**Wall-climbing robot for washing holds and tanks**

**Who needs it and why**
- Ship crews and cleaning contractors wash steel cargo holds and tanks from ladders and scaffolds. They want a tethered machine that climbs the walls and washes with high-pressure water.
- A premium product: safety and service life come before price.

**What it must do**
- Hold on wet vertical steel, bare or with paint up to 0.5 mm, with 50 kg of hose and tether, at 1.5 times the sliding load.
- Drive at 15 m/min.
- Go from floor to wall through a square inside corner, and cross obstacles 40 mm high.
- Wash to both sides, with jets that swing 120° or more while the machine stands.
- Stay where it is if power or signal fails.

**Limits**
- Pass an access opening 600 mm wide and 800 mm high; at most 1.0 m long.
- At most 60 kg without hose and tether.
- 0 to 45 °C, salt water and cargo residue, IP65.

**What it connects to**
- Pump: 500 bar, 30 L/min; hose end M22 x 1.5 with a 24° cone.
- Deck box: 400 V DC, 1,300 W.
- Safety rope of 50 kN/m; the loaded machine may fall 0.3 m into it.
- A crane that lifts it off a steel deck.
- A hoist that raises it from its stand by one point on top: 1,100 N straight up.

**Making**
- 40 a year, in small lots.
- The maker is a machine shop with a few fitters. There is money for one simple mould, and none for casting patterns.

**Design reasoning**

**What the wall asks**

I plan with 69 kg of robot and 50 kg of load, which weigh 1,167 N.
- Sliding: at a friction of 0.42 on wet steel, the magnets must press with 1,167 / 0.42 = 2.8 kN.
- Jets: 30 L/min at 500 bar leaves at about 316 m/s and pushes back with 0.5 kg/s x 316 = 158 N, or 40 N for each of four nozzles.
- Fall: 0.3 m into the rope gives 7.2 kN.
- Crane: lifting the robot with all its magnets on bare steel takes up to nine shoes a track, or 36 x 245 N + 680 N = 9.5 kN.

**Design decisions**

1. **The magnets ride in the track shoes.** Magnets fixed under the hull would have to clear a 40 mm obstacle, and at that gap they hardly pull. In a shoe, the magnet's can lies 1.2 mm from the steel and only rubber touches the paint. A shoe pulls about 245 N on bare steel and 185 N on 0.5 mm of paint. At least eight lie flat under each track, so 32 x 185 = 5.9 kN, or 2.1 times the need.

2. **Four short tracks on pivots.** One long rigid track a side bridges a square corner and touches with its end shoes only. Four shoes give 0.7 kN of the 2.8 kN needed. So each side has two modules with wheels 280 mm apart, each free to swing about its middle. A square corner asks for 72.5° of rise; the stops allow 75°. The pivots have no motor, since the wall turns them.

3. **The frame hangs on the band.** Studs on the band run in a T-slot under each module. Without it, only band tension would link frame and shoes. The studs drop 3.2 mm before the lips catch them, so the band drapes over weld seams.

4. **The washing gear slides.** The heads belong at the front, where their jets clear the tracks, but there their housing blocks the front tracks from rising. Fixed further back, the jets would have to pass over the tracks. A 200 mm slide on two size 20 rails gives both places. The actuator needs about 200 N for the upper works' weight and 500 N if the hose pulls on its inlet, against 1,000 N rated.

5. **Track drive.** A climb asks 1,167 N / 4 x 56 mm = 16 N m a track. The motor gives 0.8 N m x 80 x 0.85 = 54 N m, and the reducer stands 105 N m. Turning on the spot sets the size: I estimate 47 N m on wet paint and 98 N m on the roughest. Ten teeth at 35 mm pitch and 54 rpm make 18.9 m/min. The spring brake holds 0.8 x 80 = 64 N m. The sprocket turns on its own two 65 x 85 x 10 bearings, so the reducer's shaft carries only torque.

6. **Pivot axle.** It is hollow, so the motor's lead reaches the hull without an outside cable. Its side window leaves half a tube of 35.8 x 19 mm. That calls for tempered 420 stainless with a yield of 600 MPa.

7. **Heads.** A motor on the leaning nozzle axis would stand in the spray. The worm gearmotor sits inside the front cover instead, and a universal joint turns the spindle at 45°. Swivel seals drag up to 7 N m (estimate) and the offset jet adds 40 N x 36 mm = 1.4 N m. The joint raises this by up to 1.41, to 12 N m before the head's own imbalance. The motor gives 15 N m rated and 22 peak; the imbalance, still to be worked out, may add 15 / 1.41 − 8.4 = 2.2 N m before a stronger motor is needed.

8. **Water stays outside the electronics.** It runs from the strainer, whose M22 x 1.5 end fits the hose's 24° cone, through a divider on the enclosure's roof to two rigid tubes, two swivels and four rotor nozzles. The tubes are 25 mm with a 6 mm wall: 50 x (12.5² + 6.5²) / (12.5² − 6.5²) = 87 MPa. Each tube's lower spigot slides in the divider, so the tube does not load the swivel. Its gland takes the thrust: 50 MPa on 14 mm is 7.7 kN.

9. **Two lifting points.** An M16 swivel eye, rated 1 t in all directions, screws through the lid into a column of the hull. It takes rope, hose, tether and crane. An 18 mm mast between the heads ends above the swivels in a socket for the hoist's pin. This is a 12 mm self-locking lifting pin, rated for at least 1,100 N at 27° to its axis, which comes with the robot and leaves with the hoist's hook.

**Making**

- *Milled 6061-T6:* hull, lids, deck, cover, enclosure, side plates, guides and brackets. At 40 a year, castings would need patterns and still be machined at every seat. Deep pockets in hull and cover get corners of 10.5 mm for a long 20 mm cutter.
- *Turned aluminium:* hubs, drums, housings, sprockets and idler discs; 7075-T6 for the splined dish and the idler axle.
- *Stainless:* 316 for divider, manifolds, swivels and tubes; tempered 420 for spindles, nozzle bodies and their threaded ends. 420 bears salt less well, so the robot is rinsed after work.
- *Laser cut:* skins, flux plates and nitrile gaskets 2 mm thick. The gaskets lie in 1.5 mm recesses, so metal meets metal at a quarter's squeeze.
- *Moulded:* the nitrile shoe. 104 a robot is 4,160 a year, which earns the one mould.
- *Bought:* bands, canned magnets, gearmotors, actuator, rails, bearings, electronics, nozzle rotors, carbide seats and the hoist's lifting pin. The pin isn't in the model yet. Can the band's maker work without a second mould, which isn't budgeted?

**Cables**

- The tether feeds a 48 V converter on the hull's floor.
- Each motor lead lies in a groove of the side plate, enters the axle and makes a free loop in the hull, where it can twist.
- A rolling loop under the deck feeds the upper works.

**Assembly and service**

1. Build each module on the bench, with its lead threaded through the axle. Fit band, shoes and magnets last, with alternating poles.
2. Pass the leads into the hull and screw the axles on from inside.
3. Fit the electrics, close the lid with its rails, and screw in the anchor eye.
4. Add actuator, carriages, posts, the deck with its enclosure screwed on from below, the cover, the enclosure's lid and the mast.
5. Fit heads and tubes, flush and pressure-test, then fit the nozzles.
6. For service, undo the two union nuts and the lid screws: the enclosure's lid lifts off with divider and tubes. Rotors and seats change from the front of each nozzle.

**Check against the brief**

| Target | Verdict |
|---|---|
| Hold 1.5 times with 50 kg | 2.1 on paint by calculation, 1.9 if all the jets push down too; to be tested. Missed while one pair of tracks climbs an obstacle on a wall: the other pair's 16 x 185 N = 3.0 kN is 1.1 times. That takes shoes of 260 N on paint, a stronger eye, and drives that stand 98 x 260 / 185 = 138 N m in turns on the spot; the model has none of these |
| 15 m/min | Met: 18.9 |
| Square inside corner | 75° of swing for 72.5°; to be tested |
| Obstacle 40 mm | Hull clears 44, but the drive drums hang to 35 and their flanges to 20, so the tracks must climb whatever lies under them; to be tested. Missed where a 40 mm lug between the tracks meets a drum: may the robot steer round it, or must the tracks be laid out anew, with larger wheels and stronger drives, which add to a weight that is already missed? |
| Jets swing 120° | Met: 147° at the head |
| Holds without power | Met: 64 N m for 16 |
| Opening 600 x 800 | Met: at most 535 wide over the nozzles, 554 high |
| Length 1.0 m | Met: 0.89 m |
| 60 kg | Missed: about 69 kg. Will the buyer take the extra 9 kg, as hoist and crane do the lifting, or must I design a lighter robot from scratch? Thinning won't do: the milled parts hold about 5.5 dm³ x 2.7 = 15 kg of aluminium, and most of their walls are 3 to 4.5 mm already. The model below has neither the lighter robot nor the new tracks |
| 1,300 W | 1,255 W by calculation. Each track driver's supply limit is set at 4.8 A, as 5.5 A would load the converter with 1,296 W and the tether with up to 1,400 W. At 4.8 A the tether carries 24.2 A x 48 V x 1,400 / 1,296 = 1,255 W, at the cost of slower turns on the spot. That leaves 45 W, so the losses in converter and tether are still to be measured |
| 500 bar, 30 L/min; IP65; 0 to 45 °C; salt water and cargo residue | To be tested; if the 420 parts rust, they need a more resistant steel |
| Fall 7.2 kN, crane 9.5 kN | Eye rated 9.8 kN, only 3% above an estimate: the shoes' pull must be measured before the eye is chosen; the hull is to be proof loaded |
| Hoist 1,100 N | If the full pull comes while the robot hangs nose up, the 18 mm mast bends at 1,100 N x sin 27° x 259 mm / 573 mm³ = 226 MPa. At most half of that moment reaches the neck of its M16 x 1.5 foot: 65 N m / 252 mm³ = 257 MPa, plus 7 MPa of pull. For a yield of about 750 that is a margin of 2.8. A 12 mm mast would bend at 470 MPa under the robot's weight alone, and a margin of 1.6 is too little for lifting. The lift is to be tested |
| Service life | Not shown: hours to be asked of the buyer, then bands, bearings and seals worked out for them |
| Price | Not costed |

**Weak spots**

- Over an outside edge, the belly touches at a bend of 22°: 73 / cos 11° − 233 x tan 11° = 29 mm, which is how far the hull reaches below its pivots. Does the buyer have sharper edges?
- Only the controller keeps the front tracks from rising past 25° while the slide is forward. A track forced further lands on the deck's rim at 32°. A mechanical lock must be added; the model has none.
- On dry bare steel the robot turns in an arc, not on the spot. The buyer must say if that will do.
- The mast yields in its neck at about 1.5 kN across, against 7.2 kN in a fall, so no rope is made fast to it on a wall. Someone might still clip one to a fixed eye, so the mast ends in a bare socket and the lifting pin leaves with the hoist's hook.

design.py (build123d, millimetres) builds the pieces and their assembly, and ends with product, the parts list, where each made piece names the folder of its shop programs. Its other words: bodies: what moves as one, the first standing still; joins: how the copies of a body hold; joints: a tree, each at 0 in the pose drawn; stops: copies that meet at the end of a range; loops: pins that close a linkage; couples: gears, screws, belts and cables; rolls: how it runs on the floor; cables: drawn only; order: each copy with the way it comes from, and how far; show: about six seconds of the product at work; along: threaded on before the wire is fixed; carries: the load of its use; yearly: how many are made in a year; spec: the ratings, loads, sizes and flows of such a product; drives: what moves each axis; tools: tool points with their payload. Part 1 of 5:

FILE: design.py
"""Four-track magnetic tank and hold cleaning robot. +x is its left side, -y its front, z points away from the wall."""
import math

from build123d import *


# ---- Threads and fits
PITCH = {3: 0.5, 4: 0.7, 5: 0.8, 6: 1.0, 8: 1.25, 10: 1.5, 12: 1.75, 16: 2.0}
CLEAR = {3: 3.4, 4: 4.5, 5: 5.5, 6: 6.6, 8: 9.0, 10: 11.0, 16: 16.5}
SUNK_HEAD = 2.24  # ISO 10642 head, in thread diameters
FINE, PLUG_PITCH = 1.5, 1  # pitch of the threads of fittings and glands, and of taper plugs
SLIP, SNUG, END_PLAY, LEAD_IN = 0.04, 0.01, 0.1, 0.5  # SNUG: the play of a g6 journal in its bearing, and the grip of a k5 one
TIGHT, PRESS = 0.02, 0.03  # interference of a bearing in its N7 seat, and of an m6 dowel in its bored hole
BOND, EDGE_BREAK = 0.02, 0.3  # the play that retaining compound fills, and the chamfer on cut edges that a hand meets
CORD, RING_GAP, RING_WIDTH = 2, 1.6, 2.7  # O-ring cord, and the room that squeezes it by a fifth
RING_MOUTH, RING_LEAD, BACKUP_T = 0.6, 1.3, 1.3  # a port's 30 degree lead-in opens by RING_MOUTH a side, and the ring's groove begins RING_LEAD behind the mouth
GASKET, GASKET_GAP, GASKET_RIM, GASKET_PLAY = 2, 1.5, 1, 0.2  # each flat gasket lies in a recess, so that metal meets metal once it is squeezed by a quarter
GASKET_SINK = (GASKET + GASKET_GAP) / 2
BONDED_SEALS = {5: (5.7, 10, 1), 6: (6.7, 11, 1), 10: (10.7, 16, 1.5), 16: (16.7, 24, 1.5)}

# ---- Track. In a module, X runs toward the idler and Z outward from the inboard skin.
TRACK_PITCH, TEETH, SPAN = 35, 10, 280
AXLE_Z, PIVOT_Y, MODULE_X = 73, 233, 108
DRIVE_X, IDLER_X, TRACK_MID = -SPAN / 2, SPAN / 2, 55
WHEEL_D, BAND_T, BAND_W = 108, 4, 110
WINDOW_L, WINDOW_W, TOOTH_ROWS = 9, 8, (TRACK_MID - 11, TRACK_MID + 11)
TOOTH_W, TOOTH_L, TOOTH_FLANK, TOOTH_TIP_D, TOOTH_ROOT_R = 7, 8, 8, 115, 3.6
INSERT_L, INSERT_W, INSERT_SINK = 13, 40, 0.3  # the steel frame round each pair of windows
SHOE_L, SHOE_W, SHOE_H, SHOE_SCREWS = 30, 114, AXLE_Z - WHEEL_D / 2 - BAND_T, 48
# A shoe pulls 245 N on bare steel and 185 N on 0.5 of paint. 32 shoes lie on the wall: 7.8 and 5.9 kN, or 2.8 and 2.1 times what stops the laden robot from sliding on wet steel (friction 0.42).
MAGNET_L, MAGNET_W, MAGNET_T, FLUX_L, FLUX_T, AIR_GAP = 22, 104, 3.5, 16, 3, 1.2
FLUX_Z = SHOE_H - AIR_GAP - MAGNET_T - FLUX_T
PILLAR_D, STUD_D, STUD_HEAD_D, STUD_HEAD_ZS = 6, 7, 13, (5.4, 6.9)  # a stud drops 3.2 before its head meets the guide's lips, so that the band drapes over a weld seam

# ---- Module frame
SKIN_T, PLATE_T = 2, 10
PLATE_Z = SKIN_T + PLATE_T
PLATE_R, PLATE_TOP, PLATE_END = 52, 36, 97
ROLLER_D, ROLLER_PITCH, ROLLER_PIN_D, ROLLER_PIN_L, ROLLER_THREAD_L = 24, 33, 10, 30, 13
ROLLER_Y = (WHEEL_D - ROLLER_D) / 2
ROLLER_XS = [ROLLER_PITCH * (k - 2.5) for k in range(6)]
GUIDE_Z, GUIDE_Y, GUIDE_H, GUIDE_ENDS, GUIDE_TIP = 64, -53.6, 17.6, (112, 98, 92), 0.8  # ends: the tip, the top of the ramp and the heel
SLOT_W, SLOT_MOUTH, SLOT_LIP, SLOT_ROOM_W, SLOT_ROOM_H = 8, 11, 1.8, 14, 5
LEAD_D, SENSOR_LEAD_D, GROOVE_W, GROOVE_DEPTH, LEAD_ANGLE = 7, 3, 8, 8.5, -22.5  # way of the motor lead
GROOVE_WAY = [(-112, -11.6), (-88, -21.5), (-58, -21), (-18, -6.5)]
LEAD_Z = SKIN_T + GROOVE_DEPTH - LEAD_D / 2
SKIN_BOLT_XS, SKIN_BOLT_Y, SEAM = (-60, 50), 45, 0.5  # two ears of the side plate hold the strip above the skin
# How far a module's outer end rises and falls. A square corner asks for 72.5 degrees; a second stop pin keeps a front module's idler off the deck.
PIVOT_RISE, PIVOT_FALLS, STOP_R, STOP_D, STOP_SEAT, BUFFER_D, BUFFER_L = 75, (26, 26, 56, 56), 45, 16, 12, 22, 16
PIVOT_SWING = (PIVOT_RISE + max(PIVOT_FALLS)) / 2
STOP_ANGLE = math.radians(PIVOT_SWING) + 2 * math.asin((STOP_D + BUFFER_D) / 4 / STOP_R)
STOP_DOWELS = [(s * STOP_R * math.sin(STOP_ANGLE), STOP_R * math.cos(STOP_ANGLE)) for s in (-1, 1)]

# ---- Pivot
PIVOT_BEARING = (25, 37, 7)  # 6805
AXLE_ROOT_D, AXLE_SPIGOT_D, AXLE_BORE, AXLE_FLANGE_D, AXLE_FLANGE_T, AXLE_PCD = 36, 27, 19, 60, 8, 45
WINDOW_X, WINDOW_ZS, WINDOW_R, AXLE_TURN = 1, (-2.5, 11.5), 4, 10  # the axle is turned so far in the hull that its window faces the middle of the lead's swing
NOTCH_W, NOTCH_R, NOTCH_CORNER_R, GROMMET_HOLES, GROMMET_BEAD = 22, 22, 5.5, ((0, 0), (6.5, 0)), (21, 4.5, 2)  # bead: its groove's diameter, depth in the bore and width
CIRCLIP, PIVOT_SENSOR_L, SENSOR_MAGNET = (23.9, 32.7, 1.2), 14, (6, 3)  # DIN 471 25: its groove, its width over the lugs and its thickness
HUB_FLANGE_D, HUB_SPIGOT_D, HUB_WAIST_DS, HUB_STEP_Z, HUB_PCD, HUB_RING, SEAL_RING_T, SPIGOT_L = 65, 42, (42, 39), 50, 56, 43, 8, 1.5
BLOCK, BLOCK_D, BLOCK_T, BLOCK_Z, BLOCK_SEAM_D, CAP, CAP_T, CAP_SCREWS = 58, 80, 9, 86, 2, 52, 4, 41
PIVOT_BEARING_ZS = (16, BLOCK_Z - PIVOT_BEARING[2])

# ---- Track drive
DRUM_D, DRUM_L, DRUM_BORE, DRUM_END, DRUM_FLANGE_D, DRUM_FLANGE_T, DRUM_PCD, DRUM_EDGE_R = 76, 60, 70, 8.5, 106, 12, 88, 3
REAR_DRUM_DS, REAR_DRUM_BORES, REAR_DRUM_STEP = (70, 46), (64, 41), -27.5
REAR_SINK_D, REAR_SINK = 8.5, 2.5  # counterbores for the screw heads in a rear drum's flange
WHEEL_BEARING, WHEEL_SEAL, WHEEL_GRIP = (65, 85, 10), (70, 85, 8), 0.06  # 6813 C3; its ring turns, so the aluminium seat must still grip it when warm
WHEEL_BEARING_ZS, HOUSING_SPIGOT_D, NOSE_Z, NOSE_T = (32, 56), 68, 66 + END_PLAY, 6
SPROCKET_Z, SPROCKET_RIM_D, BARREL_D, END_RING_T, WASHER_D, WASHER_T = 23, 102, 90, 3, 28, 5
DISH_Z, DISH_T, DOME_Z, DISH_PCD, DISH_SPIGOT, DISH_HUB_D = 71, 4, 91, 95, 4.5, 34
MOTOR_D, MOTOR_ZS, ROTOR_D, ROTOR_END, ENCODER_Z, BRAKE_D, BRAKE_Z, BRAKE_DISC_Z = 60, (-24, 12), 36, -41, -31, 40, -50, -36
REDUCER_D, REDUCER_PILOT, REDUCER_PCD, TRACK_RATIO = 60, 40, 50, 80
SPLINES, SPLINE_ROOT_D, OUTPUT_D, SPLINE_W, SPLINE_PLAY, SPLINE_TIP_PLAY = 6, 21, 25, 5, 0.12, 0.2  # ISO 14, 6 x 21 x 25, a sliding fit: the sprocket's bearings centre the dish
OUTPUT_END = DOME_Z - WASHER_T + 0.3  # the shaft stands proud of the washer's seat, so that the dish puts no end load on it

# ---- Idler and tensioner
DISC_T, DISC_RECESS_D, DISC_RECESS, DISC_SEAT, DISC_FLANGE_D, DISC_FLANGE_T = 15, 34, 8, 12, 114, 1.6
SMALL_BEARING, RING_FLANGE_D, RING_FLANGE_T = (15, 28, 7), 30.5, 1.5  # F6902: a pair of them sits in one plain bore
IDLER_BEARING_ZS, SLIDER_X, SLIDER_EYE_D = (28, 82), 106, 35
TENSION_XS, TENSION_W, TENSION_Z, TENSION_FOOT_X = (46, 90), 40, 88, 78
ROD_D, ROD_BORE, ROD_L, ROD_SEAT, ROD_ZS, LOCK_X = 12, 12.05, 60, 16, (38, 72), 70
TENSION_SCREWS, JACK_L, JACK_THREAD_L = [(x, y) for x in (55, 71) for y in (-13, 13)], 70, 20

# ---- Hull
HULL_W, HULL_FRONT, HULL_REAR, HULL_BOTTOM, LID_TOP, LID_T = 176, -274, 308, 44, 144, 6
HULL_WALL, HULL_SOLE, HULL_PAD, HULL_CORNER_R, PAD_REACHES = 4.5, 3, 14, 10.5, (29, 40)
TAIL_Y, TAIL_Z = 289, 109  # the tail is cut back from here to here, and clears the floor by 10 in a corner
HULL_L, HULL_MID, HULL_TOP, HULL_FLOOR = HULL_REAR - HULL_FRONT, (HULL_REAR + HULL_FRONT) / 2, LID_TOP - LID_T, HULL_BOTTOM + HULL_SOLE
LID_EDGE, HULL_LIP = 4.5, 2  # the front wall rises past the lid
LID_SCREWS = [(s * (HULL_W / 2 - LID_EDGE), -247 + 67 * k) for s in (1, -1) for k in range(9)] + [(0, HULL_FRONT + HULL_LIP + LID_EDGE)] + [(s * 34, HULL_REAR - LID_EDGE) for s in (1, -1)]
RIB_X, RIB_W, RIB_TOP, RIB_YS, EARTH_Y, LID_EARTH_Y, LOCK_WASHER_T = 48, 10, 56, (-198, 198), 230, 205, 0.8
DRIVER_YS, DRIVER_L, DRIVER_W, DRIVER_H = (-192, -154, 154, 192), 108, 36, 22
SLIDE_DRIVER_Y, CONVERTER_Y, CONVERTER_L, CONVERTER_H, CONVERTER_ROWS, PAD_T, PAD_GAP = 116, 34, 116, 40, (-30, 30), 1, 0.7
BOARD_Y, BOARD, BOARD_T, BOARD_HOLES_Y, STANDOFF = -81, (110, 104), 1.6, 90, 10
HEADERS = {"supply": (-22, 43), "tether": (14, 43), "front bus": (-30, -43), "rear bus": (-46, 22), "upper works": (-34, 2)}
SOCKET_AT, SOCKET_M, SOCKET_L, SOCKET_PITCH, SOCKET_H, HULL_VENT_AT = (-37, 258), 24, 20, 28, 6, (-34, 4)
# One swivel eye takes the safety rope, the pull of hose and tether, and the crane, which peels the robot off a deck from its tail. It screws through the lid into a column of the hull.
ANCHOR_Y, ANCHOR_M, ANCHOR_L, ANCHOR_EYE_Z, ANCHOR_LAND_D, ANCHOR_COLUMN_D = 288, 16, 36, 31, 30, 40

# ---- Slide that carries the upper works
RAIL_X, RAIL_W, RAIL_H, RAIL_L, RAIL_PITCH = 69, 20, 17.5, 580, 60  # size 20 profile rail
RAIL_SCREW_YS = [HULL_MID + RAIL_PITCH * (k - 4.5) for k in range(10)]
SHOULDER_W, SHOULDER_H = 3, 1.5  # each rail is set against a shoulder of the lid
CARRIAGE_W, CARRIAGE_L, CARRIAGE_TOP, CARRIAGE_H, CARRIAGE_HOLES, CARRIAGE_YS = 44, 62, LID_TOP + 30, 19, (32, 36), (-228, 0)
POST_H, POST_ROOF, POST_GAPS = 38, 10, (21, 22)
STROKE, RAM_Z, RAM_D, RAM_TUBE_D, RAM_HEAD_Y, RAM_CASE_YS = 200, 181, 30, 40, -52, (178, 228)
LUG_YS, LUG_W, LUG_SCREWS = (-305, -285), 34, 18
BRACKET_W, BRACKET_YS, BRACKET_TOP, BRACKET_WALL, BRACKET_ROOF_Y = 90, (165, 238), 209, 10, 120
BRACKET_SCREWS = [(s * (BRACKET_W - BRACKET_WALL) / 2, y) for s in (1, -1) for y in (175, 225)]
RAM_SCREWS = [(s * 18, RAM_Z + t * 12) for s in (1, -1) for t in (1, -1)]
LOOP_X, LID_GLAND_Y, DECK_GLAND_Y, RAM_SOCKET_AT, RAM_SOCKET_M, RAM_SOCKET_T = -34, -30, -100, (34, SLIDE_DRIVER_Y), 16, 4

# ---- Deck, front cover and rear enclosure
DECK_Z, DECK_TOP, DECK_POCKET, DECK_EDGE_R, LEDGE, LEDGE_T = CARRIAGE_TOP + POST_H, 222, 7, 1.5, 7, 4.5
DECK_RIB_YS = (-184, -162)  # the deck keeps its full thickness under the gaskets of the cover's rear wall and the enclosure's front wall
COVER_TOP, COVER_WALL, COVER_ROOF, COVER_R, COVER_SEAT = 315, 3, 8, 7, 1.4
COVER_FRONT, COVER_NOSE_X, COVER_X, COVER_CORNER_Y, COVER_REAR = -352, 61, 142, -279, -177
FRONT_BEVEL, REAR_BEVEL = (20, 20), (26, 21)
COVER_PLAN = [(COVER_NOSE_X, COVER_FRONT), (COVER_X, COVER_CORNER_Y), (COVER_X, COVER_REAR), (-COVER_X, COVER_REAR), (-COVER_X, COVER_CORNER_Y), (-COVER_NOSE_X, COVER_FRONT)]
CAMERA_X, CAMERA_Z, CAMERA_D, CAMERA_L = 55, 277, 16, 45
CAMERA_M, CAMERA_SEAT, CAMERA_BOSS_L, CAMERA_BOSS_W = 10, 20, 25, 23  # the camera's seat and boss, from the cover's face
BOX_YS, BOX_STEP_Y, BOX_XS, BOX_SEAM, BOX_TOP, BOX_WALL, BOX_ROOF = (-169, 40), -4, (66, 78), 290, 312, 4, 5
BOX_SCREWS = [(s * x, y) for s in (1, -1) for x, y in ((BOX_XS[0] - 5, BOX_YS[0] + 5), (BOX_XS[0] - 5, -92), (BOX_XS[1] - 5, BOX_YS[1] - 5))]
BOX_RIBS = [(0, BOX_YS[1] - 5)] + [(s * x, y) for s in (1, -1) for x, y in ((30, BOX_YS[0] + 5), (BOX_XS[0] - 5, -34))]
HEAD_DRIVER_YS, VIDEO_LINK_Y, CONDUIT_Z, CONDUIT_D, VENT, SENSOR_GLAND = (-132, -52), 0, 276, 20, (52, 16), (-30, -5)
MAST_Y, MAST_D, MAST_M, MAST_FOOT_D, MAST_END, MAST_TOP, SLEEVE_ZS, SLEEVE_COLLAR = -271, 18, 16, 26, DECK_Z - 6, 519, (504, 554), (22, 2)
LIFT_PIN_D, LIFT_PIN_GRIP = 12, 20  # the hoist's self-locking lifting pin; its shackle turns at most 29 above the socket

# ---- Spray heads. Along a head's leaning axis, Z counts from the middle of its universal joint.
HEAD_X, HEAD_Y, JOINT_Z, HEAD_LEAN, HEAD_RANGE = 86, -239, 360, 45, (-90, 65)  # plus is inward
BASE_Y, BASE_R, BASE_TOP, BASE_FOOT, BASE_BOLT_R = -36, 47, 331, 4, 33
BASE_BOLTS = [(0, BASE_Y - BASE_BOLT_R), (BASE_BOLT_R, BASE_Y), (-BASE_BOLT_R, BASE_Y)]
KNEE_W, KNEE_YS, KNEE_ZS, KNEE_BACK, KNEE_SLOTS, KNEE_R = 46, (-58, -38), (25, 52), 19, 22, 12
HEAD_BEARING_ZS = (KNEE_ZS[0] - RING_FLANGE_T, KNEE_ZS[1] + RING_FLANGE_T)
KNEE_SCREWS = [(s * 12, sum(KNEE_YS) / 2) for s in (1, -1)]
WORM_BOX, WORM_SCREWS, WORM_SHAFT_D, WORM_WHEEL_D, WORM_SEAL, HEAD_RATIO = 56, 44, 12, 38, (12, 22, 4), 160
YOKE_D, YOKE_LS, YOKE_GAP, YOKE_THROAT, TRUNNION_D = 19, (JOINT_Z - BASE_TOP - 1, HEAD_BEARING_ZS[0] - END_PLAY), 12, 11, 5
YOKE_PIN_D, YOKE_PIN_ZS, MANIFOLD_PIN_D, PIN_SPRING = 4, (22, 18.4), 3.5, 0.08  # coiled spring pins, and how much their holes close them
MANIFOLD_Z, MANIFOLD_T, MANIFOLD_TURN, MANIFOLD_R, MANIFOLD_PINS = 68, 26, 26, 16, 10
ARM_L, ARM_FACE, ARM_PORT_Y, FORK_ANGLE, FORK_FACE, PASSAGE_D, PASSAGE_X = 55, 13, 36, 24, 34, 5, -4
SPINDLE_D, SPINDLE_NECK_D, SPINDLE_WAIST_D, SPINDLE_BORE, COLLAR_SEAT = 20, 22, 13, 8.5, 2.5
SWIVEL_D, SWIVEL_ZS, SWIVEL_CAP_T, SWIVEL_PCD = 49, (109, 181), 4, 41
PORT_Z, PORT_FACE, PORT_SPOT_D, PORT_M, PORT_THREAD_L, PORT_CORE_L = 145, 21, 25, 16, 12, 15.5  # port ISO 9974-1, M16 x 1.5
SWIVEL_BEARING, TOP_BEARING, TOP_BEARING_SINK, CAP_HEXAGON, CAP_HEXAGON_H = (20, 32, 7), (15, 28, 7), 2.5, 27, 3  # 6804 and 6902
SWIVEL_SEAL, SWIVEL_SEAL_Z, SWIVEL_CORE_Z, WEEP_Z, WEEP_D = (15, 20, 2.2), 12, 17, 21.5, 5  # from the port; at 500 bar the pair of seals drags 3.5 to 7 N m
TUBE_D, TUBE_WALL, TUBE_BEND_R, TUBE_REACH, TUBE_TURN, TUBE_FOOT = 25, 6, 38, 118, 23, -140
UNION_FACE, UNION_M, UNION_THREAD_L, UNION_NECK_D, UNION_BORE, UNION_NUT_D, UNION_LIP, NOTCH = 45, 32, 7, 23, 8, 36, 3.5, (5, 2)  # NOTCH: for a hook spanner, wide and deep
TUBE_FLANGE_D, TUBE_FLANGE_T, TUBE_STUB, NIPPLE_SEAT, UNION_KEY = 30, 3, 10, 6, 8.1  # the two ends that are welded onto the tube, and the hexagon in the stud
TUBE_START = UNION_FACE + TUBE_STUB
STEM_D, STEM_RING, SPIGOT_END, SPIGOT_RING_Z, TUBE_SEAT, TUBE_FLOAT = 14, 10.5, 21, 17.2, 13, 1.5  # depths in the divider's port
GLAND_M, GLAND_L, GLAND_HEAD_D, GLAND_HEAD_ZS = 33, TUBE_SEAT - TUBE_FLOAT - TUBE_FLANGE_T, 37, (1.5, 5.5)
DIVIDER_W, DIVIDER_YS, DIVIDER_TOP, DIVIDER_SADDLE, DIVIDER_GAP, GALLERY_Z, GALLERY_D = 118, (-78, -28), 352, 342, 40, 320, 8.5
DIVIDER_BEVEL, DIVIDER_SCREWS, SENSOR_Y, SENSOR_M, SENSOR_L = 5, [(s * 16, y) for s in (1, -1) for y in (-56, -34)], -50, 12, 32
INLET_Z, INLET_D, INLET_L, INLET_BORE, STAY_Y, STAY, STAY_SCREWS = 325, 22, 92, 10, 22, (44, 14, 28), 32

# ---- Rotor nozzle, from the manifold's face
G14, G14_PITCH, G14_L = 13.16, 1.337, 12  # G1/4 inlet
STEM_THREAD_Z = RING_LEAD + BACKUP_T + RING_WIDTH  # the stem's groove holds an O-ring and, on its dry side, a back-up ring
NOZZLE_D, NOZZLE_ZS, NOZZLE_L, NOZZLE_TIP_D, NOZZLE_M, NOZZLE_BORE, NOZZLE_SPIGOT = 45, (63, 112), 147, 25, 33, 31.4, 13
NOZZLE_MOUTH, NOZZLE_LEAD = 0.7, 2  # a 20 degree lead-in, wider than the O-ring
ROTOR_PIVOT, ROTOR_LEAN, ROTOR_L, ROTOR_BALL, ORIFICE, SEAT_ZS, GUARD_D, GUARD_T = 136, 10, 50, 2, 0.75, (136, 141), 21, 3
SWIRL_Z, SWIRL_M, SWIRL_THREAD_L, SWIRL_D, SWIRL_BORE, SWIRL_HOLE, SWIRL_OFFSET, SWIRL_SPOT = 60, 20, 10, 22, 15, 1.2, 6.5, 3
SWIRL_L = ROTOR_PIVOT - ROTOR_L - 1.5 - SWIRL_Z
PLUG_FLATS, PLUG_COLLAR_D, PLUG_COLLAR_ZS, SWIRL_FLATS, SWIRL_FLATS_L, SPANNER_PIN_D, SPANNER_PINS = 32, 36, (30, 38), 19, 7, 2.5, 16.5  # spanner flats and pin holes
SEAT_D, SEAT_RING = 12, (9.5, 1.5)

# ---- Frames
ENDS = [(1, -1), (-1, -1), (1, 1), (-1, 1)]
CORNERS = ["front left", "front right", "rear left", "rear right"]
SIDES, SIDE_NAMES = (1, -1), ["left", "right"]
MODULES = [Plane((sx * MODULE_X, sy * PIVOT_Y, AXLE_Z), (0, -sy, 0), (sx, 0, 0)).location for sx, sy in ENDS]
UPS = [-sx * sy for sx, sy in ENDS]  # the way of a module's Y that points away from the wall
AXLES = [module * Rot(0, 0, way * AXLE_TURN) for module, way in zip(MODULES, UPS)]
HULL_SIDE = HULL_W / 2 - MODULE_X
DRIVE, IDLER, FLIP = Pos(DRIVE_X, 0), Pos(IDLER_X, 0), Rot(180, 0, 0)
HEAD_FEET = [Pos(s * HEAD_X, HEAD_Y) for s in SIDES]
LEAN = Pos(0, 0, JOINT_Z) * Rot(HEAD_LEAN, 0, 0)
HEADS = [foot * LEAN for foot in HEAD_FEET]
MANIFOLDS = [head * Pos(0, 0, MANIFOLD_Z) * Rot(0, 90 - 90 * s, 0) * Rot(0, 0, -MANIFOLD_TURN) for head, s in zip(HEADS, SIDES)]
SPINDLES = [head * Rot(0, 0, 90 - 90 * s) for head, s in zip(HEADS, SIDES)]
SWIVELS = [head * Rot(0, 0, 90 + s * TUBE_TURN) for head, s in zip(HEADS, SIDES)]
PORTS = [Rot(0, 0, -FORK_ANGLE) * Pos(FORK_FACE, 0) * Rot(0, 90, 0), Pos(ARM_FACE, ARM_PORT_Y) * Rot(0, 90, 0)]
NOZZLES = [manifold * port for manifold in MANIFOLDS for port in PORTS]
TUBE_FEET = [swivel * Pos(TUBE_REACH, 0, TUBE_FOOT) for swivel in SWIVELS]
GALLERY_Y = round(TUBE_FEET[0].position.Y + TUBE_FEET[0].position.Z - GALLERY_Z, 2)
CARRIAGES = [Pos(s * RAIL_X, y) for y in CARRIAGE_YS for s in SIDES]
UP, DOWN, FORWARD, BACK = (0, 0, 1), (0, 0, -1), (0, -1, 0), (0, 1, 0)
BELOW, ABOVE = (Align.CENTER, Align.CENTER, Align.MAX), (Align.CENTER, Align.CENTER, Align.MIN)


def facing(point, way):
    return Plane(point, z_dir=way).location


def way_of(place, local=UP):
    return (place * Pos(*local)).position - place.position


def circle_of(count, diameter, z=0, start=0):
    return [Rot(0, 0, start + 360 * k / count) * Pos(diameter / 2, 0, z) for k in range(count)]


def grid_of(x, y, z=0):
    return [Pos(s * x / 2, t * y / 2, z) for s in (1, -1) for t in (1, -1)]


def on_track(steps):
    """The place on the band's outer face that lies so many pitches along it: Z outward, Y across."""
    straight, half = SPAN // TRACK_PITCH, SPAN // TRACK_PITCH + TEETH // 2
    turn, k = divmod(steps, half)
    return (Pos(0, 0, TRACK_MID) * Rot(0, 0, 180 * turn) * Pos(DRIVE_X + TRACK_PITCH * min(k, straight), 0)
            * Rot(0, 0, -360 / TEETH * max(k - straight, 0)) * Pos(0, WHEEL_D / 2 + BAND_T) * Rot(-90, 0, 0))


SHOE_COUNT = 2 * (SPAN // TRACK_PITCH) + TEETH
SHOES = [on_track(k) for k in range(SHOE_COUNT)]
SHOE_HOLES = [Pos(0, s * SHOE_SCREWS / 2) for s in (1, -1)]
UPPER_PINS = [way_of(spindle, BACK) for spindle in SPINDLES]
LOWER_PINS = [Vector(UP).cross(pin).normalized() for pin in UPPER_PINS]
LOWER_YOKES = [Plane(head.position, pin.cross(Vector(DOWN)), DOWN).location for head, pin in zip(HEADS, LOWER_PINS)]
CROSSES = [Plane(head.position, a, a.cross(b)).location for head, a, b in zip(HEADS, LOWER_PINS, UPPER_PINS)]
FACET = (Vector(*COVER_PLAN[1]) - Vector(*COVER_PLAN[0])).normalized()
FACET_SCREWS = [Vector(*COVER_PLAN[0]) + FACET * along + Vector(FACET.Y, -FACET.X) * LEDGE / 2 for along in (26, 84)]
LEDGE_SCREWS = [(s * x, y) for s in SIDES for x, y in [(29, COVER_FRONT - LEDGE / 2), *((round(p.X, 1), round(p.Y, 1)) for p in FACET_SCREWS),
                (COVER_X + LEDGE / 2, -258), (COVER_X + LEDGE / 2, -202), (100, COVER_REAR + LEDGE / 2), (33, COVER_REAR + LEDGE / 2)]]


# ---- Features
def half_section(*corners):
    """Half the section of a round piece about Z. A corner is (diameter, z), or (diameter, z, chamfer)."""
    spots = [Vector(c[0] / 2, c[1]) for c in corners]
    points = []
    for k, corner in enumerate(corners):
        neighbours = (spots[k - 1], spots[(k + 1) % len(spots)])
        points += [spots[k] + (n - spots[k]).normalized() * corner[2] for n in neighbours] if len(corner) > 2 else [spots[k]]
    with BuildSketch(Plane.XZ) as section:
        Polygon(*[(p.X, p.Y) for p in points], align=None)
    return section.sketch


def ring_section(outside, inside, z0, z1, edge=0):
    """Half the section of a plain ring or pin, with its edges broken."""
    e = (edge,) if edge else ()
    return half_section((inside, z0, *e[:inside > 0]), (outside, z0, *e), (outside, z1, *e), (inside, z1, *e[:inside > 0]))


def groove(d, root, z, width=RING_WIDTH):
    """The four corners of a groove about z."""
    return (d, z - width / 2), (root, z - width / 2), (root, z + width / 2), (d, z + width / 2)


def seat_of(bearing):
    """The bore that takes a bearing's outer ring, and its width."""
    return bearing[1] - TIGHT, bearing[2]


def bore(d, depth):
    Cylinder(d / 2, depth, align=BELOW, mode=Mode.SUBTRACT)


def seating(d, depth):
    """A bore that takes a bearing, a spigot or a rod, with its lead-in."""
    bore(d, depth)
    Cone(d / 2, d / 2 + LEAD_IN, LEAD_IN, align=BELOW, mode=Mode.SUBTRACT)


def ring_port(depth):
    """The bore that a stem's O-ring enters, with its lead-in."""
    bore(STEM_D, depth)
    Cone(STEM_D / 2, STEM_D / 2 + RING_MOUTH, RING_MOUTH / math.tan(math.radians(30)), align=BELOW, mode=Mode.SUBTRACT)


def face_groove(ring, z, way):
    """The groove of an O-ring about Z, in a face that looks up (1) or down (-1)."""
    revolve(ring_section(ring + 2 * RING_WIDTH, ring, z, z - way * RING_GAP), Axis.Z, mode=Mode.SUBTRACT)


def hook_notches(d):
    """Four notches in a rim, for a hook spanner."""
    width, depth = NOTCH
    with BuildSketch() as notches:
        with PolarLocations(d / 2 + width - depth, 4):
            SlotOverall(2 * width, width)
    return notches.sketch


def tapped(m, depth, pitch=None):
    """A blind thread, drilled three pitches deeper."""
    pitch = pitch or PITCH[m]
    bore(m, depth)
    bore(round(m - pitch + 0.001, 1), depth + 3 * pitch)


def countersunk(m, depth):
    bore(CLEAR[m], depth)
    Cone(m / 2, SUNK_HEAD * m / 2, (SUNK_HEAD - 1) * m / 2, align=BELOW, mode=Mode.SUBTRACT)


def milled(sketch, radius):
    """A pocket's outline with its inside corners rounded for the cutter."""
    with BuildSketch() as pocket:
        add(sketch)
        offset(amount=-radius)
        offset(amount=radius)
    return pocket.sketch


def blended(sketch, radius):
    """An outline with its notches rounded for the cutter."""
    with BuildSketch() as outline:
        add(sketch)
        offset(amount=radius)
        offset(amount=-radius)
    return outline.sketch


def flats(across, z0, z1):
    """Two spanner flats, facing along Y."""
    with Locations(*[(0, s * across, z0) for s in SIDES]):
        Box(2 * across, across, z1 - z0, align=ABOVE, mode=Mode.SUBTRACT)


# ---- Standard parts
def screw(standard, m, length):
    cap_d = {3: 5.5, 4: 7, 5: 8.5, 6: 10, 8: 13, 10: 16}.get(m)
    head, top, key = {
        "ISO4762": ([(m, 0), (cap_d, 0), (cap_d, m, m / 10)], m, 0.8 * m),
        "ISO7380": ([(m, 0), (1.9 * m if m < 6 else 1.75 * m, 0), (1.7 * m, 0.22 * m), (1.35 * m, 0.42 * m), (0.85 * m, 0.55 * m)], 0.55 * m, 0.62 * m),
        "ISO10642": ([(m, -0.62 * m), (SUNK_HEAD * m, 0)], 0, 0.62 * m),
        "ISO4026": ([(m, 0)], 0, 0.5 * m)}[standard]
    with BuildPart() as part:
        revolve(half_section((0, -length), (m, -length, m / 10), *head, (0, top)), Axis.Z)
        with BuildSketch(Plane.XY.offset(top)):
            RegularPolygon(key / 2, 6, major_radius=False)
        extrude(amount=-0.42 * m, mode=Mode.SUBTRACT)
    return part.part


def hexagon(across, height, hole=0, shank=(0, 0)):
    """A nut, a hexagon bolt or a spacer, standing on z = 0."""
    with BuildPart() as part:
        with BuildSketch():
            RegularPolygon(across / 2, 6, major_radius=False)
        extrude(amount=height)
        if hole:
            Cylinder(hole / 2, height, align=ABOVE, mode=Mode.SUBTRACT)
        if shank[0]:
            Cylinder(shank[0] / 2, shank[1], align=BELOW)
    return part.part


def pin(d, length):
    with BuildPart() as part:
        revolve(ring_section(d, 0, 0, length, d / 10), Axis.Z)
    return part.part


def inner_ring(d, outside, width):
    with BuildPart() as part:
        revolve(ring_section(d + 0.32 * (outside - d), d, 0, width), Axis.Z)
    return part.part


def outer_ring(d, outside, width):
    """With its balls and shields."""
    shield, race = d + 0.32 * (outside - d) + 0.2, outside - 0.32 * (outside - d)
    with BuildPart() as part:
        revolve(half_section((shield, 0.3), (race, 0.3), (race, 0), (outside, 0), (outside, width), (race, width), (race, width - 0.3), (shield, width - 0.3)), Axis.Z)
    return part.part


def flanged_ring(d, outside, width):
    with BuildPart() as part:
        add(outer_ring(d, outside, width))
        revolve(ring_section(RING_FLANGE_D, outside - 1, 0, RING_FLANGE_T), Axis.Z)
    return part.part


def o_ring(inside, cord=CORD):
    with BuildPart() as part:
        Torus((inside + cord) / 2, cord / 2)
    return part.part


def plain_ring(inside, outside, thickness):
    with BuildPart() as part:
        revolve(ring_section(outside, inside, 0, thickness), Axis.Z)
    return part.part


def lip_seal(d, outside, width):
    with BuildPart() as part:
        revolve(half_section((d + 1, 0), (outside, 0), (outside, width), (outside - 3, width), (outside - 3, 1.5), (d + 3, 1.5), (d + 2, width - 1), (d - 0.3, width - 1.5)), Axis.Z)
    return part.part


# ---- Track
def make_track_band():
    """Steel-cord polyurethane band, closed by a pin joint. Under each shoe a steel cross bar is moulded in, with two M3 pillars outside and, inside, a guide stud that is sleeved in bearing polymer.
    Each pair of windows is a stainless frame, crimped onto the cords and moulded in: the teeth push flat on its tapered faces, and not on the polyurethane."""
    neck, head = STUD_HEAD_ZS
    frames = [on_track(k + 0.5) * Pos(0, 0, -BAND_T) for k in range(SHOE_COUNT)]
    with BuildPart() as window:
        with BuildSketch(Plane.XZ):
            Trapezoid(WINDOW_L, BAND_T + 1, 90 - TOOTH_FLANK, align=(Align.CENTER, Align.MIN))
        extrude(amount=WINDOW_W / 2, both=True)
    with BuildPart() as part:
        with BuildSketch(Plane.XY.offset(TRACK_MID)):
            SlotCenterToCenter(SPAN, WHEEL_D + 2 * BAND_T)
            SlotCenterToCenter(SPAN, WHEEL_D, mode=Mode.SUBTRACT)
        extrude(amount=BAND_W / 2, both=True)
        with Locations(*[frame * Pos(0, 0, INSERT_SINK) for frame in frames]):  # the frame lies under the face that the rollers run on
            Box(INSERT_L, INSERT_W, 1, align=BELOW, mode=Mode.SUBTRACT)
        with Locations(*[frame * Pos(0, z - TRACK_MID) for frame in frames for z in TOOTH_ROWS]):
            add(window.part, mode=Mode.SUBTRACT)
        with Locations(*[shoe * hole * Pos(0, 0, FLUX_Z) for shoe in SHOES for hole in SHOE_HOLES]):
            Cylinder(PILLAR_D / 2, FLUX_Z + 1, align=BELOW)
            bore(3, FLUX_Z)
        with Locations(*[shoe * Pos(0, 0, -BAND_T - head) for shoe in SHOES]):
            Cylinder(STUD_D / 2, head + 1, align=ABOVE)
            Cylinder(STUD_HEAD_D / 2, head - neck, align=ABOVE)
    return part.part


def make_shoe():
    """Rubber shoe, 85 Shore A. Only its rim touches the wall; the magnet lies an air gap behind it."""
    with BuildPart() as part:
        with BuildSketch():
            RectangleRounded(SHOE_L, SHOE_W, 1.5)
        extrude(amount=SHOE_H)
        chamfer(part.edges().group_by(Axis.Z)[-1], 0.8)
        for z, length in ((FLUX_Z + FLUX_T, MAGNET_L), (FLUX_Z, FLUX_L)):
            with BuildSketch(Plane.XY.offset(z)):
                RectangleRounded(length + 0.4, MAGNET_W + 0.4, 1.2)
            extrude(amount=SHOE_H, mode=Mode.SUBTRACT)
        for width, height in ((SHOE_L - 6, FLUX_Z), (MAGNET_L + 0.4, SHOE_H)):  # cored out between the five ribs that carry the magnet
            with BuildSketch():
                for y, length in ((10, 17), (39.5, 20)):
                    with Locations((0, y), (0, -y)):
                        RectangleRounded(width, length, 1.2)
            extrude(amount=height, mode=Mode.SUBTRACT)
        with Locations(*SHOE_HOLES):
            Hole(PILLAR_D / 2 + 0.2)
    return part.part


def make_flux_plate():
    """Leads the flux from one strip of the magnet to the other; it is the middle that needs the thickness."""
    with BuildPart() as part:
        with BuildSketch():
            RectangleRounded(FLUX_L, MAGNET_W - 2, 1.5)
            with Locations(*SHOE_HOLES):
                Circle(CLEAR[3] / 2, mode=Mode.SUBTRACT)
        extrude(amount=FLUX_T)
    return part.part


def make_magnet():
    """NdFeB bar in a welded stainless can of 0.5, with a north and a south strip along it; every second one is turned round."""
    with BuildPart() as part:
        with BuildSketch():
            RectangleRounded(MAGNET_L, MAGNET_W, 1.5)
        extrude(amount=MAGNET_T)
        with Locations(*[hole * Pos(0, 0, MAGNET_T) for hole in SHOE_HOLES]):
            bore(SUNK_HEAD * 3, 0.6)
            with Locations((0, 0, -0.6)):
                countersunk(3, MAGNET_T)
    return part.part


# ---- Module frame
SKIN_BOLTS = [(x, SKIN_BOLT_Y) for x in SKIN_BOLT_XS]


def frame_outline():
    with BuildSketch() as outline:
        with Locations(DRIVE):
            Circle(PLATE_R)
        Polygon((DRIVE_X, -PLATE_R), (PLATE_END, -PLATE_R), (PLATE_END, -PLATE_TOP), (TENSION_FOOT_X, -PLATE_TOP / 2), (TENSION_FOOT_X, PLATE_TOP), (DRIVE_X, PLATE_TOP), align=None)
        fillet(outline.vertices().filter_by(lambda v: v.X > 0 or abs(v.Y - PLATE_TOP) < 0.1), 6.5)
    return outline.sketch


def make_side_plate():
    with BuildSketch() as outline:
        add(frame_outline())
        with Locations(*[(x, PLATE_TOP) for x in SKIN_BOLT_XS]):
            SlotCenterToCenter(2 * (SKIN_BOLT_Y - PLATE_TOP), 2 * (PLATE_R - SKIN_BOLT_Y), rotation=90)
        fillet(outline.vertices().filter_by(lambda v: abs(v.Y - PLATE_TOP) < 0.1 and min(abs(v.X - x) for x in SKIN_BOLT_XS) < 10), 6.5)
    with BuildPart() as part:
        with BuildSketch(Plane.XY.offset(SKIN_T)):
            add(outline.sketch)
        extrude(amount=PLATE_T)
        for x, d in ((0, HUB_SPIGOT_D), (DRIVE_X, HOUSING_SPIGOT_D)):
            with Locations((x, 0, PLATE_Z)):
                seating(d, PLATE_T)
        with BuildSketch(Plane.XY.offset(SKIN_T)):  # groove for the motor lead, which the skin covers on a film of sealant
            with BuildLine() as way:
                FilletPolyline(*GROOVE_WAY, radius=24)
                offset(amount=GROOVE_W / 2)
            make_face()
            with Locations((-74, 16)):
                RectangleRounded(34, 26, 5)
        extrude(amount=GROOVE_DEPTH, mode=Mode.SUBTRACT)
        with Locations(*[DRIVE * hole for hole in circle_of(8, DRUM_PCD, PLATE_Z)]):
            bore(CLEAR[4], PLATE_T)
        with Locations(*circle_of(4, HUB_PCD, PLATE_Z)):
            bore(CLEAR[5], PLATE_T)
        with Locations(*[(x, y, PLATE_Z) for x, y in SKIN_BOLTS]):
            bore(6, PLATE_T)
        with Locations(*[Pos(x, y, SKIN_T) * FLIP for x, y in STOP_DOWELS]):
            seating(STOP_D - PRESS, PLATE_T)
        with Locations(*[Pos(x, y, SKIN_T) * FLIP for x, y in TENSION_SCREWS + [(x, -ROLLER_Y) for x in ROLLER_XS]]):
            countersunk(5, PLATE_T)
    return part.part


def make_mirrored_side_plate():
    with BuildPart() as part:
        add(make_side_plate())
        mirror(about=Plane.XZ, mode=Mode.REPLACE)
    return part.part


def make_skin():
    with BuildPart() as part:
        with BuildSketch():
            add(frame_outline())
            Circle(HUB_SPIGOT_D / 2 + 0.2, mode=Mode.SUBTRACT)
            with Locations(DRIVE):
                Circle(HOUSING_SPIGOT_D / 2, mode=Mode.SUBTRACT)
                with PolarLocations(DRUM_PCD / 2, 8):
                    Circle(CLEAR[4] / 2, mode=Mode.SUBTRACT)
            with Locations(*circle_of(4, HUB_PCD)):
                Circle(CLEAR[5] / 2, mode=Mode.SUBTRACT)
            with Locations(*STOP_DOWELS):
                Circle(STOP_D / 2 + 0.5, mode=Mode.SUBTRACT)
        extrude(amount=SKIN_T / 2, both=True)
    return part.part


def make_skin_strip():
    """Closes the gap between the skin and the band's upper run."""
    with BuildPart() as part:
        with BuildSketch() as outline:
            with Locations((TENSION_FOOT_X, PLATE_R)):
                Rectangle(TENSION_FOOT_X - DRIVE_X - PLATE_R / 2, PLATE_R - PLATE_TOP - SEAM, align=Align.MAX)
            with Locations(DRIVE):
                Circle(DRUM_FLANGE_D / 2 + SEAM, mode=Mode.SUBTRACT)
            fillet(outline.vertices().group_by(Axis.X)[-1], 3)
            with Locations(*SKIN_BOLTS):
                Circle(CLEAR[6] / 2, mode=Mode.SUBTRACT)
        extrude(amount=SKIN_T / 2, both=True)
    return part.part


def make_track_guide():
    """Carries the rollers. The band's studs run in its T-slot, so that the frame hangs on all the shoes under it; the slot is deep enough for the band to drape, and for the shoes to peel off in turn.
    At each end the lips run out as two ramps, and the slot flares."""
    (tip, ramp, heel), top = GUIDE_ENDS, GUIDE_Y + GUIDE_H
    end = [(tip, GUIDE_Y), (tip, GUIDE_Y + GUIDE_TIP), (ramp, GUIDE_Y + SLOT_LIP), (heel, top)]
    flare = [(-tip, SLOT_MOUTH / 2), (-ramp, SLOT_W / 2), (ramp, SLOT_W / 2), (tip, SLOT_MOUTH / 2)]
    with BuildPart() as part:
        with BuildSketch(Plane.XY.offset(PLATE_Z)) as side:
            Polygon(*end, *[(-x, y) for x, y in end[::-1]], align=None)
            fillet(side.vertices().filter_by(lambda v: abs(abs(v.X) - ramp) < 0.1), 8.5)
        extrude(amount=GUIDE_Z - PLATE_Z)
        with BuildSketch(Plane.XZ.offset(-GUIDE_Y)):
            Polygon(*[(x, TRACK_MID - z) for x, z in flare], *[(x, TRACK_MID + z) for x, z in flare[::-1]], align=None)
        extrude(amount=-SLOT_LIP, mode=Mode.SUBTRACT)
        with BuildSketch(Plane.YZ):
            with Locations((GUIDE_Y + SLOT_LIP, TRACK_MID)):
                Rectangle(SLOT_ROOM_H, SLOT_ROOM_W, align=(Align.MIN, Align.CENTER))
        extrude(amount=tip, both=True, mode=Mode.SUBTRACT)
        with BuildSketch(Plane.XZ.offset(-top)):
            with Locations(*[(x + ROLLER_PITCH / 2, 30) for x in ROLLER_XS[:-1]]):
                RectangleRounded(ROLLER_PITCH - 10, 26, 5.5)
        extrude(amount=GUIDE_H, mode=Mode.SUBTRACT)
        with Locations(*[(x, -ROLLER_Y, GUIDE_Z) for x in ROLLER_XS]):
            tapped(8, ROLLER_THREAD_L + 2)
        with Locations(*[Pos(x, -ROLLER_Y, PLATE_Z) * FLIP for x in ROLLER_XS]):
            tapped(5, 12)
    return part.part


def make_roller():
    """Two lands run on the band; a flanged bush sits in each end."""
    length = ROLLER_PIN_L - 2 - 2 * END_PLAY
    with BuildPart() as part:
        revolve(half_section((12, 0, 0.3), (ROLLER_D, 0, LEAD_IN), *groove(ROLLER_D, 15, length / 2, 8), (ROLLER_D, length, LEAD_IN), (12, length, 0.3)), Axis.Z)
    return part.part


def make_roller_bush():
    with BuildPart() as part:
        revolve(half_section((ROLLER_PIN_D + 0.06, -1), (18, -1), (18, 0), (12 + 2 * TIGHT, 0), (12 + 2 * TIGHT, 9, 0.3), (ROLLER_PIN_D + 0.06, 9)), Axis.Z)
    return part.part


def make_roller_pin():
    """Shoulder screw, ISO 7379."""
    top = ROLLER_PIN_L + 7
    with BuildPart() as part:
        revolve(half_section((0, -ROLLER_THREAD_L), (8, -ROLLER_THREAD_L, 0.6), (8, 0), (ROLLER_PIN_D, 0), (ROLLER_PIN_D, ROLLER_PIN_L), (16, ROLLER_PIN_L), (16, top, 0.8), (0, top)), Axis.Z)
        with BuildSketch(Plane.XY.offset(top)):
            RegularPolygon(2.5, 6, major_radius=False)
        extrude(amount=-4, mode=Mode.SUBTRACT)
    return part.part


def make_buffer():
    """Polyurethane sleeve, stretched over the hull's stop pin."""
    with BuildPart() as part:
        revolve(ring_section(BUFFER_D, STOP_D - 0.6, 0, BUFFER_L, LEAD_IN), Axis.Z)
    return part.part


# ---- Pivot
AXLE_SEAL_ZS = (HULL_SIDE - 5, -SEAL_RING_T + 2.5)
CIRCLIP_Z = BLOCK_Z + END_PLAY
AXLE_START, AXLE_END, CAP_ROOM = HULL_SIDE - HULL_PAD, BLOCK_Z + 3.5, 5


def make_pivot_axle():
    """Goes into the module on the bench, with the motor lead threaded through its window, which clears the lead over the whole swing. The hub's screws pass the notches of its flange."""
    d, spigot, flange, seat = PIVOT_BEARING[0] - SNUG, AXLE_SPIGOT_D - SLIP, HULL_SIDE + AXLE_FLANGE_T, PIVOT_BEARING_ZS[0]
    root, clip, (bead_d, bead_z, bead_w), (z0, z1) = AXLE_ROOT_D - 0.2, CIRCLIP[2] + END_PLAY, GROMMET_BEAD, WINDOW_ZS
    with BuildPart() as part:
        revolve(half_section((AXLE_BORE, AXLE_START, 1), (spigot, AXLE_START, LEAD_IN), *groove(spigot, AXLE_SPIGOT_D - 2 * RING_GAP, AXLE_SEAL_ZS[0]),
                             (spigot, HULL_SIDE), (AXLE_FLANGE_D, HULL_SIDE), (AXLE_FLANGE_D, flange, LEAD_IN), (root, flange),
                             *groove(root, AXLE_ROOT_D - 2 * RING_GAP, AXLE_SEAL_ZS[1]), (root, seat - 1, LEAD_IN), (28, seat - 1), (28, seat),
                             (d, seat), *groove(d, CIRCLIP[0], CIRCLIP_Z + clip / 2, clip), (d, AXLE_END, LEAD_IN), (AXLE_BORE, AXLE_END),
                             *groove(AXLE_BORE, bead_d, AXLE_START + bead_z, bead_w)[::-1]), Axis.Z)
        with BuildSketch(Plane.XZ):
            with Locations((WINDOW_X, z0)):
                RectangleRounded(AXLE_ROOT_D, z1 - z0, WINDOW_R, align=(Align.MAX, Align.MIN))
        extrude(amount=AXLE_ROOT_D, both=True, mode=Mode.SUBTRACT)
        with BuildSketch(Plane.XY.offset(HULL_SIDE)):
            with PolarLocations(NOTCH_R + NOTCH_W / 2, 4):
                RectangleRounded(NOTCH_W, NOTCH_W, NOTCH_CORNER_R)
        extrude(amount=AXLE_FLANGE_T, mode=Mode.SUBTRACT)
        with Locations(*circle_of(4, AXLE_PCD, flange, 45)):
            bore(6, AXLE_FLANGE_T)
    return part.part

def make_axle_grommet():
    """A closed plug, whose bead snaps into the axle's groove; the leads go through it before their plugs are crimped on, and the motor's lead turns in it on grease."""
    d, (bead_d, bead_z, bead_w) = AXLE_BORE + 0.4, GROMMET_BEAD
    with BuildPart() as part:
        revolve(half_section((0, -3), (AXLE_BORE + 5, -3, 1), (AXLE_BORE + 5, 0), (d, 0), *groove(d, bead_d - 0.2, bead_z, bead_w - 0.4), (d, 9, 1), (0, 9)), Axis.Z)
        for (x, y), lead in zip(GROMMET_HOLES, (LEAD_D, SENSOR_LEAD_D)):
            with Locations((x, y, 9)):
                bore(lead, 12)
    return part.part


def make_circlip():
    inside, outside, thickness = CIRCLIP
    with BuildPart() as part:
        with BuildSketch():
            with Locations((-0.6, 0)):
                Circle(inside / 2 + 2.4)
            with Locations(*[Rot(0, 0, s * 15) * Pos(outside / 2 - 2.4, 0) for s in SIDES]):
                Circle(2.4)
                Circle(1, mode=Mode.SUBTRACT)
            Circle(inside / 2, mode=Mode.SUBTRACT)
            Rectangle(outside, 2.4, align=(Align.MIN, Align.CENTER), mode=Mode.SUBTRACT)
        extrude(amount=thickness)
    return part.part


def make_pivot_sensor():
    """Potted into the axle's tip; it reads the module's angle from a magnet in the cap."""
    with BuildPart() as part:
        revolve(ring_section(AXLE_BORE - SLIP, 0, -PIVOT_SENSOR_L, 0, LEAD_IN), Axis.Z)
    return part.part


def make_seal_ring():
    """Its spigot passes the skin and centres it in the bore that also centres the hub."""
    spigot, end = HUB_SPIGOT_D - SLIP, SEAL_RING_T + SKIN_T + 1
    with BuildPart() as part:
        revolve(half_section((AXLE_ROOT_D, 0, 0.8), (HUB_FLANGE_D, 0, 0.8), (HUB_FLANGE_D, SEAL_RING_T, 0.8), (spigot, SEAL_RING_T), (spigot, end, 0.2), (AXLE_ROOT_D, end, 0.8)), Axis.Z)
        face_groove(HUB_RING, SEAL_RING_T, 1)
        with Locations(*circle_of(4, HUB_PCD, SEAL_RING_T)):
            bore(CLEAR[5], SEAL_RING_T)
    return part.part


BLOCK_SEAMS = [(s * (BLOCK / 2 + BLOCK_SEAM_D / 4), 0) for s in SIDES]


def make_pivot_hub():
    """Carries both pivot bearings; its square end is the block on the module's outer side. An O-ring in each end face seals it to the side plate and to the cap."""
    seat, width = seat_of(PIVOT_BEARING)
    start, flange, block, (wide, slim) = PLATE_Z - SPIGOT_L, PLATE_Z + 11, BLOCK_Z - BLOCK_T, HUB_WAIST_DS
    with BuildPart() as part:
        revolve(half_section((seat, start, LEAD_IN), (HUB_SPIGOT_D - SLIP, start, LEAD_IN), (HUB_SPIGOT_D - SLIP, PLATE_Z), (HUB_FLANGE_D, PLATE_Z), (HUB_FLANGE_D, flange),
                             (wide, flange), (wide, HUB_STEP_Z), (slim, HUB_STEP_Z), (slim, block), (BLOCK_D, block), (BLOCK_D, BLOCK_Z), (seat, BLOCK_Z, LEAD_IN), (seat, PIVOT_BEARING_ZS[1]),
                             (seat - 3.5, PIVOT_BEARING_ZS[1]), (seat - 3.5, PIVOT_BEARING_ZS[0] + width), (seat, PIVOT_BEARING_ZS[0] + width)), Axis.Z)
        face_groove(HUB_RING, PLATE_Z, -1)
        face_groove(HUB_RING, BLOCK_Z, 1)
        with BuildSketch(Plane.XY.offset(block)):
            Circle(50)
            Rectangle(BLOCK, BLOCK, mode=Mode.SUBTRACT)
            with Locations(*BLOCK_SEAMS):  # the seam across each side of the block is a flute
                Circle(BLOCK_SEAM_D / 2)
        extrude(amount=BLOCK_T, mode=Mode.SUBTRACT)
        with Locations(*circle_of(4, HUB_PCD, flange)):
            bore(5, flange - PLATE_Z)
        with Locations(*grid_of(CAP_SCREWS, CAP_SCREWS, BLOCK_Z)):
            bore(4, BLOCK_T)
    return part.part


def make_pivot_cap():
    with BuildPart() as part:
        with BuildSketch(Plane.XZ):
            with BuildLine():
                Polyline((0, CAP_ROOM), (17, CAP_ROOM), (17, 0), (35, 0), (35, CAP_T), (21, CAP_T), (21, 7), (20, 8), (16.5, 8), (16.5, 11), (15.5, 12), (11, 12))
                RadiusArc((11, 12), (0, 16), -17.125)
                Line((0, 16), (0, CAP_ROOM))
            make_face()
        revolve(axis=Axis.Z)
        with BuildSketch():
            Circle(50)
            Rectangle(CAP, CAP, mode=Mode.SUBTRACT)
        extrude(amount=CAP_T, mode=Mode.SUBTRACT)
        with Locations(*grid_of(CAP_SCREWS, CAP_SCREWS, CAP_T)):
            bore(CLEAR[4], CAP_T)
        with Locations(Pos(0, 0, CAP_ROOM) * FLIP):  # seat of the sensor's magnet
            bore(SENSOR_MAGNET[0] + 0.1, SENSOR_MAGNET[1])
    return part.part


# ---- Track drive
DRUM_RING, WHEEL_SEAT = 72, WHEEL_BEARING[1] - WHEEL_GRIP
DISH_SCREWS = circle_of(TEETH, DISH_PCD)


def drum_shape(outside, inside):
    """Flange, end and plug hole of a drum; the two lists are the corners of its wall, from the end toward the flange."""
    rebate, end = DRUM_RING + 2 * CORD, -DRUM_L
    with BuildPart() as part:
        revolve(half_section((6, end + 2.5), (16, end + 2.5), (16, end, LEAD_IN), *outside, (DRUM_FLANGE_D, -DRUM_FLANGE_T, 4), (DRUM_FLANGE_D, 0, LEAD_IN),
                             (rebate, 0), (rebate, -RING_GAP), *inside[::-1], (6, end + DRUM_END)), Axis.Z)
        fillet(part.edges().group_by(Axis.Z)[0].sort_by(SortBy.LENGTH)[-1], DRUM_EDGE_R)
        with Locations(*circle_of(8, DRUM_PCD)):
            bore(CLEAR[4], DRUM_FLANGE_T)
    return part.part


def make_drum():
    return drum_shape([(DRUM_D, -DRUM_L), (DRUM_D, -DRUM_FLANGE_T)], [(DRUM_BORE, DRUM_END - DRUM_L), (DRUM_BORE, -RING_GAP)])


def make_rear_drum():
    """Stepped, so that it swings past the hull's tail and the ends of the rails; its screws are sunk, so that they pass the side bracket."""
    (wide, slim), (room, neck), floor = REAR_DRUM_DS, REAR_DRUM_BORES, MOTOR_ZS[0] - 1
    turned = drum_shape([(slim, -DRUM_L), (slim, REAR_DRUM_STEP), (wide, REAR_DRUM_STEP, 1), (wide, -DRUM_FLANGE_T)],
                        [(neck, DRUM_END - DRUM_L), (neck, floor), (room, floor), (room, -RING_GAP)])
    with BuildPart() as part:
        add(turned)
        with Locations(*circle_of(8, DRUM_PCD, REAR_SINK - DRUM_FLANGE_T)):
            bore(REAR_SINK_D, REAR_SINK)
    return part.part


def make_drive_housing():
    """Holds the reducer inside and the sprocket's bearings outside."""
    journal, land, flange, room = WHEEL_BEARING[0] - SNUG, WHEEL_SEAL[0], PLATE_Z + 7, REDUCER_D + 1
    with BuildPart() as part:
        revolve(half_section((room, PLATE_Z - SPIGOT_L, LEAD_IN), (HOUSING_SPIGOT_D - SLIP, PLATE_Z - SPIGOT_L, LEAD_IN), (HOUSING_SPIGOT_D - SLIP, PLATE_Z), (98, PLATE_Z), (98, flange, LEAD_IN), (land, flange),
                             (land, WHEEL_BEARING_ZS[0], LEAD_IN), (journal, WHEEL_BEARING_ZS[0]), (journal, NOSE_Z, LEAD_IN), (REDUCER_PILOT, NOSE_Z), (REDUCER_PILOT, NOSE_Z - NOSE_T, LEAD_IN),
                             (room, NOSE_Z - NOSE_T)), Axis.Z)
        face_groove(DRUM_RING, PLATE_Z, -1)
        with Locations(*circle_of(8, DRUM_PCD, flange)):
            bore(4, flange - PLATE_Z)
        with Locations(*circle_of(8, REDUCER_PCD, NOSE_Z)):
            bore(CLEAR[5], NOSE_T)
    return part.part


def make_retainer():
    with BuildPart() as part:
        revolve(ring_section(WHEEL_SEAL[0], DISH_HUB_D + 1, 0, 4, 0.3), Axis.Z)
        with Locations(*circle_of(8, REDUCER_PCD, 4)):
            countersunk(5, 4)
    return part.part


def make_bearing_spacer():
    with BuildPart() as part:
        revolve(ring_section(WHEEL_SEAL[0], WHEEL_BEARING[0] + 0.2, WHEEL_BEARING_ZS[0] + WHEEL_BEARING[2], WHEEL_BEARING_ZS[1], 0.3), Axis.Z)
    return part.part


def sprocket_teeth():
    """Straight flanks push on the windows' frames, too steep to wedge the band outward; the root's radius lies under the rim."""
    with BuildSketch() as teeth:
        Circle(WHEEL_D / 2)
        with PolarLocations(WHEEL_D / 2, TEETH):
            Rectangle(12, TOOTH_L + 2 * TOOTH_ROOT_R)
            for s in SIDES:
                with Locations(Pos(0, s * TOOTH_L / 2) * Rot(0, 0, -s * TOOTH_FLANK) * Pos(4, s * TOOTH_ROOT_R)):
                    SlotCenterToCenter(8.6, 2 * TOOTH_ROOT_R, mode=Mode.SUBTRACT)
        Circle(TOOTH_TIP_D / 2, mode=Mode.INTERSECT)
    return teeth.sketch


def make_sprocket():
    """Twin sprocket; its teeth enter the windows of the band."""
    seat, width, (a, b), half = WHEEL_SEAT, WHEEL_BEARING[2], TOOTH_ROWS, TOOTH_W / 2
    with BuildPart() as part:
        revolve(half_section((seat, SPROCKET_Z, LEAD_IN), (BARREL_D, SPROCKET_Z, LEAD_IN), (BARREL_D, b - half), (SPROCKET_RIM_D, b - half), (SPROCKET_RIM_D, DISH_Z, LEAD_IN), (seat, DISH_Z, LEAD_IN),
                             (seat, WHEEL_BEARING_ZS[1]), (seat - 4, WHEEL_BEARING_ZS[1]), (seat - 4, WHEEL_BEARING_ZS[0] + width), (seat, WHEEL_BEARING_ZS[0] + width)), Axis.Z)
        with BuildSketch(Plane.XY.offset(a), Plane.XY.offset(b)):
            add(sprocket_teeth())
            Circle(BARREL_D / 2 - 1, mode=Mode.SUBTRACT)
        extrude(amount=half, both=True)
        with Locations(*[Pos(0, 0, DISH_Z) * hole for hole in DISH_SCREWS]):
            bore(4, DISH_Z - b + half)
    return part.part


def spline(play=0):
    """ISO 14, 6 x 21 x 25; the play comes off the shaft."""
    with BuildSketch() as section:
        with PolarLocations(0, SPLINES // 2):
            Rectangle(OUTPUT_D + SPLINE_TIP_PLAY, SPLINE_W - play)
        Circle((SPLINE_ROOT_D - play) / 2)
    return section.sketch
